Subject: Towel holder for bathroom refits

We refit bathrooms in hotels and rented flats, and need a wall-mounted towel holder with two swivelling arms to go beside the basin. Guests should be able to spread two wet towels apart to dry, then fold them out of the way. We expect to take 20,000 a year. It is a middle-price product: it must look and feel solid, but it is not a showpiece.

Each arm needs at least 300 mm of clear rail, and nothing may reach more than 500 mm from the wall. Each arm must swing without dragging the other, and fold parallel to the wall on either side, with 40 mm or more between rail and wall. Both must also fold to the same side, with at least 30 mm between the rails. An arm should move with 1 to 4 N at its tip and stay where it is left.

A wet bath towel can weigh 2 kg. With 20 N at its tip, an arm may drop no more than 8 mm there, in any position. People also grab these things: 50 N down on one tip must not leave anything bent.

The walls are tiled solid brick or concrete. They already have two holes, 8 mm wide, 50 mm deep and 35 mm apart, in some rooms one above the other and in others side by side. Either hole may be 1 mm out of place. The holder must use them, and cover no more than 90 x 90 mm of the wall.

The finish is bright chrome, to match the taps, and has to live with steam, splashes and bathroom cleaners. No fasteners may show. Our caretakers must be able to take the holder down, and tighten a slack arm, with ordinary hand tools. Please keep it under 1.2 kg, as it is posted singly.

**Design reasoning**

**What the arms ask for**

A 700 mm bath towel folded once needs 350 mm of rail, so I go beyond the 300 mm asked. I set the tip 445 mm from the wall and the swivel axis 52 mm from it. That leaves 383 mm of bare rail outside a 20 mm knuckle. With a 14 mm rail folded parallel, 52 - 7 = 45 mm stays free behind it.

The loads follow. The tip is 393 mm from the axis, so 50 N gives 19.7 N m at the pivot and 50 x 0.445 = 22 N m at the wall. An arm folded sideways with 20 N at its tip also twists the whole fitting about the stem, with 20 x 0.393 = 7.9 N m. That twist proves the awkward case.

**One axis or two**

Two pivots side by side would put both rails at one height. Folded to the same side, the inner rail would be centred 47 mm from the wall and the outer one 47 + 30 + 14 = 91 mm from it, and the outer rail would block the inner. I put both arms on one upright pin instead, 52 mm apart in height, which leaves 38 mm between the rails.

If the two knuckles touched, one would drag the other. So a fixed hub, 27.5 mm high, stands between them, with a 1 mm grey acetal slide ring on each end. The hub is brazed to an 18 mm stem that comes straight out of the wall.

The 10 mm pin is pressed through the hub by a knurled band. Its solid section at the hub's face sees 19.7 N m over 98 mm³, or 201 MPa, which asks for tempered steel; I use 420 stainless. Each knuckle turns on a bought PTFE-lined bush, 10 x 12 x 15.

**Friction that lasts**

A detent would fix the arm's positions, and the brief wants it to stay anywhere. A plain screw clamping the knuckle would lose its grip with a few hundredths of wear. I use three disc springs in series under an M6 screw at each end of the pin. Each is pressed 0.13 mm, 0.39 mm in all, so 0.05 mm of wear costs about an eighth of the force.

At about 400 N, with friction of 0.2 on the thrust washer and 0.15 on the ring, the torque is 400 x (0.2 x 6.6 + 0.15 x 7.6) = 980 N mm. Friction scatters, so the fitter sets torque and not force: the screw is turned in until the arm takes 0.9 N m, which is 2.3 N at the tip. The thrust washer is keyed to a flat on the pin, so the moving knuckle cannot turn the springs and unscrew the setting.

**The root of the arm**

Solid 14 mm brass rod would weigh 0.51 kg an arm, against 0.20 kg for tube with a 1.5 mm wall. The pair would add 0.6 kg and break the mass limit. A 12 mm tube of the same wall would bend 4.9 mm under 20 N at the tip, before anything else gives; the 14 mm tube bends 2.9 mm.

Brazing leaves a clean joint for plating, but it softens the hard-drawn tube just where the moment is highest. The tube alone would carry about 115 MPa there, around the yield of annealed brass. So a stainless stud, 11.2 x 55 mm, is brazed into the root in the same heat. Sharing the moment by stiffness, the tube keeps about 55 MPa. Where the reamed seat ends, 59 mm from the axis, the tube carries 50 x 334 / 155 = 108 MPa, so it must still be hard. The braze runs almost that far: hardness must be measured there, and the stud lengthened if the tube is soft.

A sharp corner where tube enters knuckle would raise those 55 MPa to about 145, well above the 75 to 115 MPa at which softened C260 yields. So a fillet of 1.5 mm radius runs all round the tube. It raises the stress only about 1.7 times, to 55 x 1.7 = 94 MPa. The skin may still yield a little, but the root as a whole, at 55 MPa, does not. The fillet is built up in the same heat, from a silver alloy with a wide melting range, and costs some polishing.

**Holding on to two old holes**

The wall plate has four 8 mm holes in two pairs, 35 mm apart, so upright and level rooms take the same plate, any way round. A slotted washer under each screw turns to meet a hole that is out of place; the plate's holes allow 1.5 mm.

The plate is a 50 mm square standing on its corner. With its flats up, the 14 mm recesses round the screws would break into the groove in its rim. On its corner, 4.0 mm of metal remains.

For the stem, a round 12 mm spigot would leave a set screw's point to take 7.9 / 0.006 = 1.3 kN sideways, and it would dent the brass. A 12 mm square spigot takes the twist on its flats. Two M4 cone-point screws, from above and from one side, press out the play. Their dimples lie 0.3 mm nearer the wall than the screws, so tightening also draws the stem onto the plate. At the spigot's root the 50 N pull gives 21.9 N m over 247 mm³, or 89 MPa; forged CW617N yields at about 120.

The cover, 79 mm square and 15 mm deep, slides out along the stem to bare these screws. Pushed back, it snaps over an O-ring in the plate's rim. The plate's flats keep it square.

**Making 20,000 a year**

- The wall plate is hot-forged in CW617N brass and then milled. Cut from square bar, over three quarters would become chips.
- The cover is die-cast in zinc, which gives collar, ribs and an even 2 mm wall in one shot. The O-ring's seat is an undercut, so it is milled.
- Stem, hub, knuckles and caps are turned from C360 brass. The hub's bore and the knuckles' bores are finished after brazing, because heat moves them and they cut through the joined pieces.
- The arms are sawn from drawn C260 tube and reamed at the root. The studs are headed from 304 wire and ground.
- The pin is turned and ground, the rings are moulded, and both kinds of washer are stamped from strip.
- Screws, wall plugs, bushes, disc springs and the O-ring are bought.

**Putting it together**

Stem and hub are brazed; so are knuckle, tube and stud. They are bored, polished and plated. End caps are bonded in and bushes pressed in. The pin goes through the hub, then rings, arms, thrust washers, springs and screws go on. The screws are set with threadlocker and the hub caps pressed in.

On site the plugs go into the old holes. The plate, with its O-ring already on, is plumbed and screwed on, its washers' slots in line as far as the holes allow. With the cover slipped over the stem, the holder goes onto the spigot, both set screws are tightened, and the cover is pushed to the wall.

**Against the brief**

- Rail, reach and gaps: met, at 383 mm of rail, 445 mm of reach, 45 mm to the wall (30 mm where the cover lies behind the rail, but 353 mm of rail lie beyond it) and 38 mm between rails.
- Swing: met. Each arm moves alone and goes about 96° either way, until its tip meets the wall. There is no softer stop, so a careless swing knocks the tile. This stays open: a stop in the pivot or a soft buffer at the tip must be added before release.
- Force at the tip: met for a bare arm as set, 2.3 N. A wet towel adds friction in the bush, still to be measured. The same friction keeps the arm where it is left, as long as the pin stands plumb.
- Drop under 20 N: about 5 mm straight out, an estimate to be tested. Along the wall it can be missed. Two wall screws at 700 N hold about 2 x 700 x 0.25 x 0.023 = 8 N m, and the load with the arm's own weight reaches that. On slippery tile the plate can turn 0.65° to its stop, which adds 4.5 mm. Two towels folded to one side load it as much. Washers turned to suit a misplaced hole stop it later. So before release the plate must be bonded to the tile as well as screwed, with an adhesive still to be chosen and tested on glazed tile at 19.7 N m plus the arm's weight. The plate then comes off the wall less easily.
- 50 N at a tip: not yet shown for the arm. Its root holds, but the 108 MPa at the end of the reamed seat needs hard tube. The slide ring comes near acetal's long-term stress, though only briefly. The model has no adhesive behind the wall plate yet. With the arm along the wall, 50 N twists the plate with 19.7 N m; held by its screws alone, it turns to its stop and stays there until it is set level again. To be tested.
- Old holes: met, with 1.5 mm of allowance. The 50 N pull draws on the upper plug with 22.3 / 0.048 = 465 N, which is for solid brick and concrete only. Whether the plug holds that with a 5 mm screw must be tested in old holes.
- Wall area: met, 79 x 79 mm.
- Hidden fasteners: met. A small notch for levering out each hub cap shows on the side away from its arm.
- Hand tools: met for all but the bonded plate, with 2 mm and 3 mm hex keys, a screwdriver and a thin blade. Whether the plate also comes off with them, and leaves the glaze whole, must be tried with the adhesive. A pivot screw that is set again needs fresh threadlocker.
- Mass: met, about 1.0 kg.
- Finish: at least 10 µm of nickel under the chrome, to be tested. So must the acetal rings be, as acid descalers and bleach attack them.
- Cost: not costed. A middle price needs quotes at 20,000 a year.

design.py (build123d, millimetres) builds the pieces and their assembly, and ends with product, the parts list, where each made piece names the folder of its shop programs. Its other words: bodies: what moves as one, the first standing still; joins: how the copies of a body hold; joints: a tree, each at 0 in the pose drawn; holds_by: the pair that keeps a setting, or hand, or load; flexible: thin and springy; stops: copies that meet at the end of a range; order: each copy with the way it comes from, and how far; show: about six seconds of the product at work; stands: false if it is held, hung or bolted down; mounted: what a wall, door or bench holds; carries: the load of its use; yearly: how many are made in a year; spec: the ratings, loads, sizes and flows of such a product; aside: pushed off its place meanwhile.

FILE: design.py
"""Wall-mounted towel holder with two swivelling arms."""
from math import pi, radians, sqrt, tan

from build123d import *


REACH = 445  # wall to tip
PIVOT = 52  # wall to the swivel axis
ARM_PITCH = 52
SWING = 127  # to each side, where the arm meets the cover
POSE = -10
EDGE = 0.2  # broken edges
LEAD = 0.5  # lead-in chamfers
LEAD_ANGLE = 20  # lead-ins for the bush and the O-ring
LEAD_SLOPE = tan(radians(LEAD_ANGLE))
BRAZE_GAP = 0.1  # on the diameter

# Cover
COVER, COVER_H = 79, 15
COVER_SIDE_R, COVER_CORNER_R, COVER_EDGE_R = 300, 13, 0.8
COVER_CROWN_R = 1000
COVER_LEAN = 3  # degrees
COVER_HOLE, COVER_HOLE_R = 18.5, 0.4
COVER_WALL = 2
COLLAR_WALL, COLLAR_PLAY, COLLAR_Z, COLLAR_FLARE = 1.5, 0.15, 0.5, 0.7  # collar round the wall plate
SEAT_LEAN, RING_SQUEEZE = 8, 0.3  # the O-ring's seat widens inward, so that the ring snaps in and draws the cover to the wall
RIB_T, RIB_L, RIB_GAP, ROOT_R = 1.6, 5, 0.3, 0.5  # ribs inside the collar, clear of the plate when the rim is on the wall
DRAFT = 1.5  # degrees, on hidden cast faces
SLOPE = tan(radians(DRAFT))

# Wall plate and fixing kit
PLATE_AF, PLATE_R, PLATE_T = 50, 12, 6.5  # a square that stands on a corner; its flats keep the cover square
RIM_W, HOLLOW_H, HOLLOW_R = 4, 1, 2  # the back is hollow, so that only the rim bears on the wall
FIX_PITCH, FIX_HOLE = 35, 8  # wall face: two holes at 35, upright or level
RECESS_D, RECESS_H = 14, 2.5  # holds the washer and sinks the screw's head below the set screws
GROOVE_DEPTH, GROOVE_W, GROOVE_Z = 1.6, 3, 4
RING_BORE, RING_FREE_CORD = 45, 2.5  # O-ring 45 x 2.5
RING_CORD = RING_FREE_CORD * sqrt(pi * (RING_BORE + RING_FREE_CORD) / (4 * (PLATE_AF - 2 * PLATE_R) + 2 * pi * (PLATE_R - GROOVE_DEPTH + RING_FREE_CORD / 2)))  # as stretched
SEAT_END = GROOVE_Z + GROOVE_W / 2
SEAT_GAP = RING_CORD - GROOVE_DEPTH - RING_SQUEEZE + GROOVE_W / 2 * tan(radians(SEAT_LEAN))  # plate's rim to the cover's seat, at its inner end
SPIGOT_AF, SPIGOT_R, SPIGOT_PLAY, SPIGOT_L, SPIGOT_ROOT_R = 12, 3, 0.06, 17, 1  # square, so the plate goes on any way round
SPIGOT_END = PLATE_T + SPIGOT_L
SET_AT, SET_D, SET_L, SET_TIP, SET_CONE = 5, 4, 4, 1, 120  # ISO 4027 M4 x 4, cone point
SET_POINT_L = (SET_D - SET_TIP) / 2 / tan(radians(SET_CONE / 2))
SET_WAYS = [(0, 1, 0), (-1, 0, 0)]  # from above and from the side
DIMPLE_D, SET_DRAW = 5, 0.3  # the dimples lie this much nearer the plate than the screws, which thus draw the stem onto it
DIMPLE_Z = PLATE_T + SET_AT - SET_DRAW
WASHER_D, WASHER_T, SLOT_L, SLOT_W = 13.8, 1, 8.5, 5.2
WALL_SCREW_D, WALL_SCREW_L, WALL_HEAD_D, WALL_HEAD_H = 5, 50, 10, 3.5
PLUG_D, PLUG_L, PLUG_BORE, PLUG_RIB, PLUG_RIBS = 8, 40, 4, 3, 8

# Stem and hub
STEM_D = 18
HUB_D, HUB_H = 20, 27.5
STEM_FLOOR = 4  # swivel axis to the floor of the stem's socket
STEM_L = PIVOT - STEM_FLOOR - PLATE_T
SOCKET_L = SPIGOT_L + 1

# Knuckle and arm
SLIDE_T = 1  # the grey rings
KNUCKLE_Z, KNUCKLE_H = HUB_H / 2 + SLIDE_T, 21
ARM_AT = ARM_PITCH / 2 - KNUCKLE_Z
ARM_D = 14
ARM_WALL, ARM_FLOOR = 1.5, 3  # hard-drawn tube, brazed right through the knuckle's wall
ARM_FILLET_R = 1.5  # braze metal all round the tube, drawn on the knuckle
STUD_SEAT_D, STUD_SEAT_L = 11.3, 56  # reamed H7 in the tube's root, wider than any raw bore
STUD_D, STUD_L = STUD_SEAT_D - BRAZE_GAP, 55  # ground h6; carries the root, as far as brazing softens the tube
END_CAP_H, END_CAP_CROWN, END_CAP_R = 2, 0.4, 1
END_PLUG_D, END_PLUG_L = ARM_D - 2 * ARM_WALL - 0.3, 6  # bonded into the raw tube
ARM_L = REACH - PIVOT - ARM_FLOOR - END_CAP_H
HUB_CAP_H, HUB_CAP_CROWN, HUB_CAP_R = 1.8, 1, 0.4
NOTCH_D, NOTCH_L, NOTCH_H = 8, 1.5, 0.6  # on the wall side, to lever the hub cap out

# Pivot
PIN_D, PIN_PLAY, PIN_LEAD = 10, 0.02, 0.3  # journals 10 f7
KNURL_D, KNURL_L = 10.08, 10  # drawn plain; the teeth stand to about 10.3
FLAT_AT, FLAT_L, KEY_PLAY, KEY_L = 4, 1.5, 0.1, 0.9  # a flat on each end of the pin keys the thrust washer
BUSH_D, BUSH_L, BUSH_SUNK = 12, 15, 0.1  # wrapped bush 10 x 12 x 15, in a through seat of 12 H7
BUSH_LEAD, SEAT_LEAD = 0.6, 1
SLIDE_HOLE = 10.2
WELL_D, WELL_H = 14.6, 5.4
THRUST_D, THRUST_T = 14.4, 1.2
DISC_D, DISC_HOLE, DISC_T, DISC_CONE = 12.5, 6.2, 0.7, 0.3  # DIN 2093 A 12.5
DISCS, DISC_TRAVEL = 3, 0.13  # stacked in series; the pivot screw is turned in until the arm takes 0.9 N m, at about 400 N
SCREW_D, SCREW_L, HEAD_D, HEAD_H = 6, 10, 10, 1.5  # extra-low head M6 x 10; its shank guides the discs
TAP_L, TAP_DRILL_D, TAP_DRILL_L = 9.5, 5, 12.5
CAP_PLUG_L, CAP_PRESS, CAP_POCKET_D, CAP_POCKET_L = 2, 0.08, 13, 2.5  # the hub cap's plug is knurled and drawn plain
THRUST_Z = KNUCKLE_Z + KNUCKLE_H - WELL_H
PIN_END = THRUST_Z + KEY_L
DISC_Z, DISC_PITCH = THRUST_Z + THRUST_T, DISC_T + DISC_CONE - DISC_TRAVEL
SCREW_Z = DISC_Z + DISCS * DISC_PITCH

OUT = Rot(90, 0, 0)  # turns a piece's z away from the wall
ARM_IN_KNUCKLE = Pos(0, -ARM_FLOOR, ARM_AT) * OUT
UP = (Align.CENTER, Align.CENTER, Align.MIN)
DOWN = (Align.CENTER, Align.CENTER, Align.MAX)


def rims(part, z):
    """The circles at height z, smallest first."""
    return part.edges().filter_by(GeomType.CIRCLE).filter_by_position(Axis.Z, z - 0.001, z + 0.001).sort_by(SortBy.RADIUS)


def drill_point(d):
    return d / 2 / tan(radians(59))


def cushion(inset):
    """The cover's outline: a square with bowed sides and round corners."""
    with BuildSketch() as outline:
        Rectangle(2 * COVER, 2 * COVER)
        for centre in PolarLocations(COVER_SIDE_R - COVER / 2, 4).local_locations:
            with Locations(centre):
                Circle(COVER_SIDE_R - inset, mode=Mode.INTERSECT)
        fillet(outline.vertices(), COVER_CORNER_R - inset)
    return outline.sketch


def crowned_block(inset):
    """The cover's outer form, or its hollow."""
    with BuildPart() as block:
        extrude(cushion(inset), COVER_H + 1, dir=(0, 0, 1), taper=COVER_LEAN)
        with Locations((0, 0, COVER_H - COVER_CROWN_R)):
            Sphere(COVER_CROWN_R - inset, rotation=(90, 90, 0), mode=Mode.INTERSECT)
        fillet(block.faces().filter_by(GeomType.SPHERE).edges(), COVER_EDGE_R)
    return block.part


def plate_outline(z, grow=0):
    """The wall plate's outline at height z, grown all round."""
    with BuildSketch(Plane.XY.offset(z)) as outline:
        RectangleRounded(PLATE_AF + 2 * grow, PLATE_AF + 2 * grow, PLATE_R + grow, rotation=45)
    return outline.sketch


def make_cover_casting():
    """The cover as cast: the O-ring's seat is not yet cut."""
    mouth, depth = COLLAR_PLAY + (PLATE_T - COLLAR_Z) * SLOPE, COVER_H - COLLAR_Z
    with BuildPart() as collar:
        extrude(plate_outline(COVER_H, mouth + COLLAR_WALL + depth * SLOPE), -depth, taper=DRAFT)
        extrude(plate_outline(COLLAR_Z, mouth), depth, taper=DRAFT, mode=Mode.SUBTRACT)
        extrude(plate_outline(COLLAR_Z, COLLAR_PLAY + COLLAR_FLARE), PLATE_T, taper=LEAD_ANGLE, mode=Mode.SUBTRACT)
        with BuildSketch(Plane.XY.offset(COVER_H)):
            with PolarLocations(PLATE_AF / 2 + COLLAR_WALL, 4, start_angle=45):
                Rectangle(RIB_L, RIB_T, align=(Align.MAX, Align.CENTER))
        extrude(amount=PLATE_T + RIB_GAP - COVER_H, taper=DRAFT)
    with BuildPart() as hollow:
        add(crowned_block(COVER_WALL))
        add(collar.part, mode=Mode.SUBTRACT)
        inner, outer = hollow.faces().filter_by(GeomType.SPHERE).sort_by(lambda face: face.bounding_box().size.X)
        fillet(inner.edges() + outer.inner_wires()[0].edges(), ROOT_R)
    with BuildPart() as cover:
        add(crowned_block(0))
        add(hollow.part, mode=Mode.SUBTRACT)
        Cylinder(COVER_HOLE / 2, COVER_H, align=UP, mode=Mode.SUBTRACT)
        fillet(cover.edges().sort_by(Axis.Z)[-1], COVER_HOLE_R)
    return cover.part


def make_cover():
    with BuildPart() as cover:
        add(make_cover_casting())
        extrude(plate_outline(SEAT_END, SEAT_GAP), -SEAT_END, taper=SEAT_LEAN, mode=Mode.SUBTRACT)
    return cover.part


def plate_hollow():
    """The hollow that is forged into the plate's back."""
    with BuildPart() as hollow:
        extrude(plate_outline(-RIM_W), RIM_W + HOLLOW_H, taper=45)
        fillet(hollow.edges().group_by(Axis.Z)[-1], HOLLOW_R)
    return hollow.part


def make_wall_plate():
    af = SPIGOT_AF - SPIGOT_PLAY
    with BuildPart() as plate:
        extrude(plate_outline(0), PLATE_T)
        with BuildSketch(Plane.XY.offset(PLATE_T)):
            RectangleRounded(af, af, SPIGOT_R)
        extrude(amount=SPIGOT_L)
        fillet(plate.faces().filter_by(Plane.XY).sort_by(Axis.Z)[1].inner_wires()[0].edges(), SPIGOT_ROOT_R)
        chamfer(plate.edges().group_by(Axis.Z)[-1], LEAD)
        add(plate_hollow(), mode=Mode.SUBTRACT)
        groove_z = GROOVE_Z - GROOVE_W / 2
        extrude(plate_outline(groove_z, 1) - plate_outline(groove_z, -GROOVE_DEPTH), GROOVE_W, mode=Mode.SUBTRACT)
        with Locations((0, 0, PLATE_T)), PolarLocations(FIX_PITCH / 2, 4):
            CounterBoreHole(FIX_HOLE / 2, RECESS_D / 2, RECESS_H)
        with Locations((0, 0, DIMPLE_Z)), PolarLocations(af / 2, 4):  # a dimple in each flat
            Cone(DIMPLE_D / 2, 0, drill_point(DIMPLE_D), rotation=(0, -90, 0), align=UP, mode=Mode.SUBTRACT)
    return plate.part


def make_slotted_washer():
    with BuildPart() as washer:
        with BuildSketch():
            Circle(WASHER_D / 2)
            SlotOverall(SLOT_L, SLOT_W, mode=Mode.SUBTRACT)
        extrude(amount=WASHER_T)
    return washer.part


def make_stem():
    with BuildPart() as stem:
        Cylinder(STEM_D / 2, STEM_L, align=UP)
        chamfer(rims(stem, 0), EDGE)
        with BuildSketch():  # the set screws press the spigot's flats on the far flats of this socket
            RectangleRounded(SPIGOT_AF, SPIGOT_AF, SPIGOT_R)
        extrude(amount=SOCKET_L, mode=Mode.SUBTRACT)
        chamfer(stem.faces().sort_by(Axis.Z)[0].inner_wires()[0].edges(), SPIGOT_ROOT_R)
        with Locations(*SET_PLACES):
            Cylinder(SET_D / 2, STEM_D, align=UP, mode=Mode.SUBTRACT)
        with Locations((0, 0, STEM_L + STEM_FLOOR)):  # the hub's bore runs through the stem's end
            Cylinder(PIN_D / 2, HUB_H, rotation=(90, 0, 0), mode=Mode.SUBTRACT)
    return stem.part


def make_hub():
    with BuildPart() as hub:
        Cylinder(HUB_D / 2, HUB_H)
        chamfer(hub.edges().filter_by(GeomType.CIRCLE), EDGE)
        with Locations((0, 0, HUB_H / 2)):  # the pin is pressed in from above
            CounterSinkHole(PIN_D / 2, PIN_D / 2 + LEAD, counter_sink_angle=90)
        with BuildSketch(Plane.XZ.offset(-STEM_FLOOR)):
            Circle((STEM_D + BRAZE_GAP) / 2)
        extrude(amount=-HUB_D, mode=Mode.SUBTRACT)
    return hub.part


def pivot_bore():
    """The bush's seat and the springs' well, cut through knuckle, arm and stud once they are brazed."""
    with BuildPart() as bore:
        Cylinder(BUSH_D / 2, KNUCKLE_H, align=UP)
        with Locations((0, 0, KNUCKLE_H)):
            Cylinder(WELL_D / 2, WELL_H, align=DOWN)
    return bore.part


def make_knuckle():
    with BuildPart() as knuckle:
        Cylinder(HUB_D / 2, KNUCKLE_H, align=UP)
        chamfer(knuckle.edges().filter_by(GeomType.CIRCLE), EDGE)
        with Locations(ARM_IN_KNUCKLE):  # stands in for the tube while the fillet is drawn; the tube's hole removes it
            Cylinder(ARM_D / 2, HUB_D - 1, align=UP)
        fillet(knuckle.edges().filter_by(GeomType.CIRCLE, reverse=True).filter_by(GeomType.LINE, reverse=True), ARM_FILLET_R)
        add(pivot_bore(), mode=Mode.SUBTRACT)
        Cone(BUSH_D / 2 + SEAT_LEAD * LEAD_SLOPE, BUSH_D / 2, SEAT_LEAD, align=UP, mode=Mode.SUBTRACT)
        chamfer(rims(knuckle, KNUCKLE_H)[0], EDGE)
        with Locations(ARM_IN_KNUCKLE):
            Cylinder((ARM_D + BRAZE_GAP) / 2, HUB_D, align=UP, mode=Mode.SUBTRACT)
        with Locations((0, (HUB_D + NOTCH_D) / 2 - NOTCH_L, KNUCKLE_H)):
            Cylinder(NOTCH_D / 2, NOTCH_H, align=DOWN, mode=Mode.SUBTRACT)
    return knuckle.part


def make_arm():
    with BuildPart() as arm:
        with BuildSketch():
            Circle(ARM_D / 2)
            Circle(ARM_D / 2 - ARM_WALL, mode=Mode.SUBTRACT)
        extrude(amount=ARM_L)
        Cylinder(STUD_SEAT_D / 2, STUD_SEAT_L, align=UP, mode=Mode.SUBTRACT)
        chamfer(rims(arm, 0)[0], EDGE)
        add(ARM_IN_KNUCKLE.inverse() * pivot_bore(), mode=Mode.SUBTRACT)
    return arm.part


def make_arm_stud():
    with BuildPart() as stud:
        Cylinder(STUD_D / 2, STUD_L, align=UP)
        chamfer(stud.edges().filter_by(GeomType.CIRCLE), LEAD)
        add(ARM_IN_KNUCKLE.inverse() * pivot_bore(), mode=Mode.SUBTRACT)
    return stud.part


def cap(d, height, crown, edge_r, plug_d, plug_l):
    """A crowned head on z = 0, with its plug below."""
    with BuildPart() as body:
        with BuildSketch(Plane.XZ) as section:
            with BuildLine():
                Polyline((0, height), (0, -plug_l), (plug_d / 2 - EDGE, -plug_l), (plug_d / 2, LEAD - plug_l), (plug_d / 2, 0), (d / 2, 0), (d / 2, height - crown))
                TangentArc((0, height), (d / 2, height - crown), tangent=(1, 0))
            make_face()
            fillet(section.vertices().sort_by_distance((d / 2, height))[0], edge_r)
        revolve(axis=Axis.Z)
    return body.part


def make_end_cap():
    return cap(ARM_D, END_CAP_H, END_CAP_CROWN, END_CAP_R, END_PLUG_D, END_PLUG_L)


def make_hub_cap():
    with BuildPart() as hub_cap:
        add(cap(HUB_D, HUB_CAP_H, HUB_CAP_CROWN, HUB_CAP_R, WELL_D + CAP_PRESS, CAP_PLUG_L))
        with Locations((0, 0, -CAP_PLUG_L)):  # room for the springs and the pivot screw's head
            Cylinder(CAP_POCKET_D / 2, CAP_POCKET_L, align=UP, mode=Mode.SUBTRACT)
    return hub_cap.part


def make_pivot_pin():
    knurl, journal = KNURL_D / 2, (PIN_D - PIN_PLAY) / 2
    with BuildPart() as pin:
        with BuildSketch(Plane.XZ):
            Polygon((0, 0), (knurl, 0), (knurl, KNURL_L / 2), (journal, KNURL_L / 2), (journal, PIN_END - PIN_LEAD), (journal - PIN_LEAD, PIN_END),
                    (SCREW_D / 2, PIN_END), (SCREW_D / 2, PIN_END - TAP_L), (TAP_DRILL_D / 2, PIN_END - TAP_L),
                    (TAP_DRILL_D / 2, PIN_END - TAP_DRILL_L), (0, PIN_END - TAP_DRILL_L - drill_point(TAP_DRILL_D)), align=None)
        revolve(axis=Axis.Z)
        with Locations((0, FLAT_AT, PIN_END)):
            Box(PIN_D, PIN_D, FLAT_L, align=(Align.CENTER, Align.MIN, Align.MAX), mode=Mode.SUBTRACT)
        mirror(about=Plane.XY)
    return pin.part


def make_bush():
    with BuildPart() as bush:
        Cylinder(BUSH_D / 2, BUSH_L, align=UP)
        chamfer(bush.edges().filter_by(GeomType.CIRCLE), BUSH_LEAD, BUSH_LEAD * LEAD_SLOPE, reference=bush.faces().filter_by(GeomType.CYLINDER)[0])
        Hole(PIN_D / 2)
        Box(BUSH_D, 0.2, BUSH_L, align=(Align.MAX, Align.CENTER, Align.MIN), mode=Mode.SUBTRACT)  # its joint lies to the unloaded side
    return bush.part


def make_slide_ring():
    with BuildPart() as ring:
        Cylinder(HUB_D / 2, SLIDE_T, align=UP)
        Hole(SLIDE_HOLE / 2)
    return ring.part


def make_thrust_washer():
    """Keyed to the pin, so that springs and screw stand still; it runs greased on the floor of the knuckle's well."""
    with BuildPart() as washer:
        with BuildSketch():
            Circle(THRUST_D / 2)
            with BuildSketch(mode=Mode.SUBTRACT):
                Circle((PIN_D + KEY_PLAY) / 2)
                split(bisect_by=Plane.XZ.offset(-FLAT_AT - KEY_PLAY / 2))
        extrude(amount=THRUST_T)
    return washer.part


def make_disc_spring():
    # Drawn unloaded; in the stack each is flatter by DISC_TRAVEL
    with BuildPart() as disc:
        with BuildSketch(Plane.XZ) as section:
            Polygon((DISC_D / 2, 0), (DISC_D / 2, DISC_T), (DISC_HOLE / 2, DISC_T + DISC_CONE), (DISC_HOLE / 2, DISC_CONE), align=None)
            fillet(section.vertices(), 0.08)
        revolve(axis=Axis.Z)
    return disc.part


def make_o_ring():
    """As it lies in the plate's groove; drawn unsqueezed."""
    with BuildPart() as ring:
        path = plate_outline(0, RING_CORD / 2 - GROOVE_DEPTH).wire()
        with BuildSketch(Plane(path @ 0, z_dir=path % 0)):
            Circle(RING_CORD / 2)
        sweep(path=path)
    return ring.part


def make_pivot_screw():
    with BuildPart() as screw:
        Cylinder(SCREW_D / 2, SCREW_L, align=DOWN)
        Cylinder(HEAD_D / 2, HEAD_H, align=UP)
        chamfer(rims(screw, -SCREW_L) + rims(screw, HEAD_H), LEAD)
        with BuildSketch(Plane.XY.offset(HEAD_H)):
            RegularPolygon(3 / 2, 6, major_radius=False)
        extrude(amount=-2.5, mode=Mode.SUBTRACT)
    return screw.part


def make_wall_screw():
    r, head, rim, top = WALL_SCREW_D / 2, WALL_HEAD_D / 2, WALL_HEAD_H / 6, (WALL_HEAD_D / 5, WALL_HEAD_H)
    with BuildPart() as screw:
        with BuildSketch(Plane.XZ):
            with BuildLine():
                Polyline(top, (0, WALL_HEAD_H), (0, -WALL_SCREW_L), (EDGE, -WALL_SCREW_L), (r, 6 - WALL_SCREW_L), (r, 0), (head, 0), (head, rim))
                RadiusArc(top, (head, rim), head)
            make_face()
        revolve(axis=Axis.Z)
        with BuildSketch(Plane.XY.offset(WALL_HEAD_H)):
            Rectangle(5, 1)
            Rectangle(1, 5)
        extrude(amount=-2.5, mode=Mode.SUBTRACT)
    return screw.part


def make_set_screw():
    with BuildPart() as screw:
        with BuildSketch(Plane.XZ):
            Polygon((0, 0), (0, -SET_L), (SET_TIP / 2, -SET_L), (SET_D / 2, SET_POINT_L - SET_L), (SET_D / 2, 0), align=None)
        revolve(axis=Axis.Z)
        with BuildSketch():
            RegularPolygon(2 / 2, 6, major_radius=False)
        extrude(amount=-1.5, mode=Mode.SUBTRACT)
    return screw.part


def make_wall_plug():
    with BuildPart() as plug:
        Cylinder(PLUG_D / 2, PLUG_L, align=DOWN)
        chamfer(rims(plug, -PLUG_L), 1)
        with BuildSketch(Plane.XZ):  # barbs that bite into the wall
            with Locations((PLUG_D / 2, -PLUG_L / 2)), GridLocations(0, PLUG_RIB, 1, PLUG_RIBS):
                Polygon((0, 0), (-PLUG_RIB / 4, 0), (0, PLUG_RIB / 2), align=None)
        revolve(axis=Axis.Z, mode=Mode.SUBTRACT)
        Hole(PLUG_BORE / 2)
    return plug.part


# The set screws' axes in the stem: from above and from the side
SET_PLACES = [Location(Plane((0, 0, SET_AT), z_dir=way)) for way in SET_WAYS]
SET_TOP = (SPIGOT_AF - SPIGOT_PLAY) / 2 - drill_point(DIMPLE_D - SET_D - 2 * SET_DRAW) - SET_POINT_L + SET_L  # flush, with the cone on the dimple's outer flank

# The wall is the plane y = 0
AXIS_Z = COVER / 2
WALL = Pos(0, 0, AXIS_Z) * OUT
STEM = WALL * Pos(0, 0, PLATE_T)
HUB = Pos(0, -PIVOT, AXIS_Z)
ENDS = [HUB * Rot(0, 0, POSE) * Rot(0, flip, 0) for flip in (0, 180)]  # upper, lower
KEYED = [HUB * Rot(0, flip, 0) for flip in (0, 180)]
FIXINGS = [WALL * Rot(0, 0, turn) * Pos(FIX_PITCH / 2, 0) for turn in (90, -90)]  # slots in line, so that they stop the plate turning
STACK = [Pos(0, 0, DISC_Z + n * DISC_PITCH) * (Pos(0, 0, DISC_T + DISC_CONE) * Rot(180, 0, 0) if n % 2 else Pos()) for n in range(DISCS)]
ARMS = [end * Pos(0, 0, KNUCKLE_Z) * ARM_IN_KNUCKLE for end in ENDS]

if __name__ == "__main__":
    plug, washer, wall_screw, set_screw = make_wall_plug(), make_slotted_washer(), make_wall_screw(), make_set_screw()
    bush, knuckle, arm, stud, end_cap = make_bush(), make_knuckle(), make_arm(), make_arm_stud(), make_end_cap()
    slide, thrust, disc, screw, hub_cap = make_slide_ring(), make_thrust_washer(), make_disc_spring(), make_pivot_screw(), make_hub_cap()
    assembly = Compound(children=[
        WALL * make_wall_plate(),  # Wall plate-1
        WALL * Pos(0, 0, GROOVE_Z) * make_o_ring(),  # O-ring-1
        *[at * plug for at in FIXINGS],  # Wall plug
        *[at * Pos(0, 0, PLATE_T - RECESS_H) * washer for at in FIXINGS],  # Slotted washer
        *[at * Pos(0, 0, PLATE_T - RECESS_H + WASHER_T) * wall_screw for at in FIXINGS],  # Wall screw
        WALL * make_cover(),  # Cover-1
        STEM * make_stem(),  # Stem-1
        *[STEM * at * Pos(0, 0, SET_TOP) * set_screw for at in SET_PLACES],  # Set screw
        HUB * make_hub(),  # Hub-1
        HUB * make_pivot_pin(),  # Pivot pin-1
        *[end * Pos(0, 0, HUB_H / 2) * slide for end in ENDS],  # Slide ring
        *[end * Pos(0, 0, KNUCKLE_Z + BUSH_SUNK) * bush for end in ENDS],  # Bush
        *[end * Pos(0, 0, KNUCKLE_Z) * knuckle for end in ENDS],  # Knuckle
        *[at * arm for at in ARMS],  # Arm
        *[at * stud for at in ARMS],  # Arm stud
        *[at * Pos(0, 0, ARM_L) * end_cap for at in ARMS],  # End cap
        *[end * Pos(0, 0, THRUST_Z) * thrust for end in KEYED],  # Thrust washer
        *[end * at * disc for end in ENDS for at in STACK],  # Disc spring
        *[end * Pos(0, 0, SCREW_Z) * screw for end in ENDS],  # Pivot screw
        *[end * Pos(0, 0, KNUCKLE_Z + KNUCKLE_H) * hub_cap for end in ENDS],  # Hub cap
    ])

SIDES = [(1, "upper", 1), (2, "lower", -1)]
PARK = PIVOT - HUB_D / 2 - COVER_H
FRONT = [0, -1, 0]
ALONG_ARM = list(Vector(FRONT).rotate(Axis.Z, POSE))

product = {
    "name": "Swivelling twin-arm towel holder",
    "yearly": 20000,
    "pieces": {
        "Wall plate": {"folder": "wall_plate", "material": "brass CW617N", "finish": "brass"},
        "Cover": {"folder": "cover", "material": "zinc", "finish": "chrome"},  # alloy ZP5
        "Stem": {"folder": "stem", "material": "brass C360", "finish": "chrome"},
        "Hub": {"folder": "hub", "material": "brass C360", "finish": "chrome"},
        "Knuckle": {"folder": "knuckle", "material": "brass C360", "finish": "chrome"},
        "Arm": {"folder": "arm", "material": "brass C260", "finish": "chrome"},
        "Arm stud": {"folder": "arm_stud", "material": "stainless steel 304", "finish": "stainless steel"},
        "End cap": {"folder": "end_cap", "material": "brass C360", "finish": "chrome"},
        "Hub cap": {"folder": "hub_cap", "material": "brass C360", "finish": "chrome"},
        "Pivot pin": {"folder": "pivot_pin", "material": "stainless steel 420", "finish": "stainless steel"},  # bar sold quenched and tempered
        "Slide ring": {"folder": "slide_ring", "material": "acetal (POM)", "finish": "grey plastic"},
        "Thrust washer": {"folder": "thrust_washer", "material": "stainless spring steel 301", "finish": "stainless steel"},
        "Slotted washer": {"folder": "slotted_washer", "material": "stainless steel 304", "finish": "stainless steel"},
        "Bush": {"bought": "wrapped composite bush 10 x 12 x 15, bronze backed", "material": "bronze strip with PTFE lining", "finish": "bronze", "grams": 4.2},
        "Disc spring": {"bought": "disc spring DIN 2093 A, 12.5 x 6.2 x 0.7, 660 N", "material": "stainless spring steel 301", "finish": "stainless steel", "grams": 0.51, "flexible": True},
        "Pivot screw": {"bought": "extra-low head socket screw M6 x 10, head 10 x 1.5, 3 mm key, stainless", "material": "stainless steel 304", "finish": "stainless steel", "grams": 2.6,
                        "threads": [{"male": True, "d": SCREW_D, "pitch": 1, "from": [0, 0, 0], "to": [0, 0, -SCREW_L]}]},
        "Set screw": {"bought": "cone point set screw ISO 4027 M4 x 4, stainless", "material": "stainless steel 304", "finish": "stainless steel", "grams": 0.3,  # with a locking patch
                      "threads": [{"male": True, "d": SET_D, "pitch": 0.7, "from": [0, 0, 0], "to": [0, 0, SET_POINT_L - SET_L]}]},
        "O-ring": {"bought": "ORING 45x2.5", "material": "rubber EPDM", "finish": "black rubber"},  # with silicone grease
        "Wall screw": {"bought": "round head wood screw DIN 7996 5 x 50, stainless", "material": "stainless steel 304", "finish": "stainless steel", "grams": 7,
                       "threads": [{"male": True, "d": WALL_SCREW_D, "pitch": -2.2, "from": [0, 0, -10], "to": [0, 0, -WALL_SCREW_L]}]},
        "Wall plug": {"bought": "nylon wall plug 8 x 40", "material": "PA6", "finish": "grey plastic", "grams": 1.3},
    },
    "bodies": {"post": ["Hub-1"], "cover": ["Cover-1"], **{f"{side} arm": [f"{piece}-{n}" for piece in ("Knuckle", "Arm", "Arm stud", "End cap", "Bush", "Hub cap")] for n, side, _ in SIDES}},
    "joins": [
        ["Stem-1", "Hub-1", "solder"],  # silver-brazed by induction
        *[[f"Arm-{n}", f"{piece}-{n}", "solder"] for n in (1, 2) for piece in ("Knuckle", "Arm stud")],  # silver-brazed by induction in one heat
        ["Pivot pin-1", "Hub-1", "press"],  # knurled
        *[[f"Bush-{n}", f"Knuckle-{n}", "press"] for n in (1, 2)],  # the bush is sold oversize
        *[[f"Hub cap-{n}", f"Knuckle-{n}", "press"] for n in (1, 2)],  # knurled
        *[[f"Pivot screw-{n}", "Pivot pin-1", "glue"] for n in (1, 2)],  # medium threadlocker keeps the setting
        *[[f"End cap-{n}", f"Arm-{n}", "glue"] for n in (1, 2)],
        ["O-ring-1", "Wall plate-1", "press"],  # held in its groove by its own stretch
    ],
    "joints": [
        # The range is that of the holder alone; once mounted, the wall ends it 96 degrees either side of straight out
        *[{"name": f"{side} swing", "type": "hinge", "on": "post", "moves": f"{side} arm", "at": [0, -PIVOT, AXIS_Z], "axis": [0, 0, 1],
           "range": [-SWING - POSE, SWING - POSE], "holds_by": [f"Slide ring-{n}", f"Knuckle-{n}"]} for n, side, _ in SIDES],
        # The cover draws back along the stem to bare the set screws. The O-ring holds it at the wall only; further out it lies loose on the stem
        {"name": "cover", "type": "slide", "on": "post", "moves": "cover", "at": [0, 0, AXIS_Z], "axis": FRONT, "range": [-RIB_GAP, PARK], "holds_by": ["O-ring-1", "Cover-1"]},
    ],
    "stops": [{"joint": "cover", "at": -RIB_GAP, "between": ["Cover-1", "Wall plate-1"]}, {"joint": "cover", "at": PARK, "between": ["Cover-1", "Hub-1"]}],
    "order": [
        {"group": "holder", "steps": [
            {"put": ["Hub-1"]},
            {"put": ["Stem-1"], "from": [0, 1, 0], "travel": 10},
            {"put": ["Pivot pin-1"], "from": [0, 0, 1], "travel": 50},
            *[step for n, side, way in SIDES for step in (
                {"group": f"{side} arm", "steps": [
                    {"put": [f"Knuckle-{n}"]},
                    {"group": f"{side} tube", "steps": [{"put": [f"Arm stud-{n}"]}, {"put": [f"Arm-{n}"], "from": ALONG_ARM, "travel": STUD_L + 5}]},
                    {"put": [f"@{side} tube"], "from": ALONG_ARM, "travel": 10},
                    {"put": [f"End cap-{n}"], "from": ALONG_ARM, "travel": 10},
                    {"put": [f"Bush-{n}"], "from": [0, 0, -way], "travel": 20}]},
                {"put": [f"Slide ring-{n}"], "from": [0, 0, way], "travel": 25},
                {"put": [f"@{side} arm"], "from": [0, 0, way], "travel": 25},
                *[{"put": [copy], "from": [0, 0, way], "travel": 20} for copy in (
                    f"Thrust washer-{n}", *[f"Disc spring-{(n - 1) * DISCS + k + 1}" for k in range(DISCS)], f"Pivot screw-{n}", f"Hub cap-{n}")])],
            {"put": ["Cover-1"], "from": [0, 1, 0], "travel": 20}]},
        {"put": ["Wall plug-1", "Wall plug-2"]},
        {"group": "plate", "steps": [{"put": ["Wall plate-1"]}, {"put": ["O-ring-1"], "from": FRONT, "travel": 30}]},
        {"put": ["@plate"], "from": FRONT, "travel": 20},
        {"put": ["Slotted washer-1", "Slotted washer-2"], "from": FRONT, "travel": 30},
        {"put": ["Wall screw-1", "Wall screw-2"], "from": FRONT, "travel": 75},
        # The cover stays parked until both set screws are tight, and goes to the wall last
        {"put": ["@holder"], "from": FRONT, "travel": 30},
        *[{"put": [f"Set screw-{n}"], "from": [x, 0, y], "travel": 40, "aside": {"Cover-1": [0, -PARK, 0]}} for n, (x, y, _) in enumerate(SET_WAYS, 1)],
    ],
    "show": [
        {"move": {"upper swing": 60}, "seconds": 1.2},
        {"move": {"lower swing": -60}, "seconds": 1.2},
        {"move": {"upper swing": 90 - POSE, "lower swing": -90 - POSE}, "seconds": 1},
        {"move": {"upper swing": 0, "lower swing": 0}, "seconds": 2},
    ],
    "carries": [{"on": [f"Arm-{n}"], "newtons": 20} for n in (1, 2)],  # a wet bath towel on each arm
    "stands": False,
    "mounted": ["Wall plate-1", "Wall screw-1", "Wall screw-2"],  # the wall holds the screws through their plugs
    "spec": {"size": [None, None, COVER], "grams": 1000, "mates": [["Wall plate-1", f"holes {FIX_PITCH}"]],
             "loads": [{"on": "Arm-1", "newtons": 50, "way": [0, 0, -1], "at": list((ARMS[0] * Pos(0, 0, ARM_L)).position)}]},
}
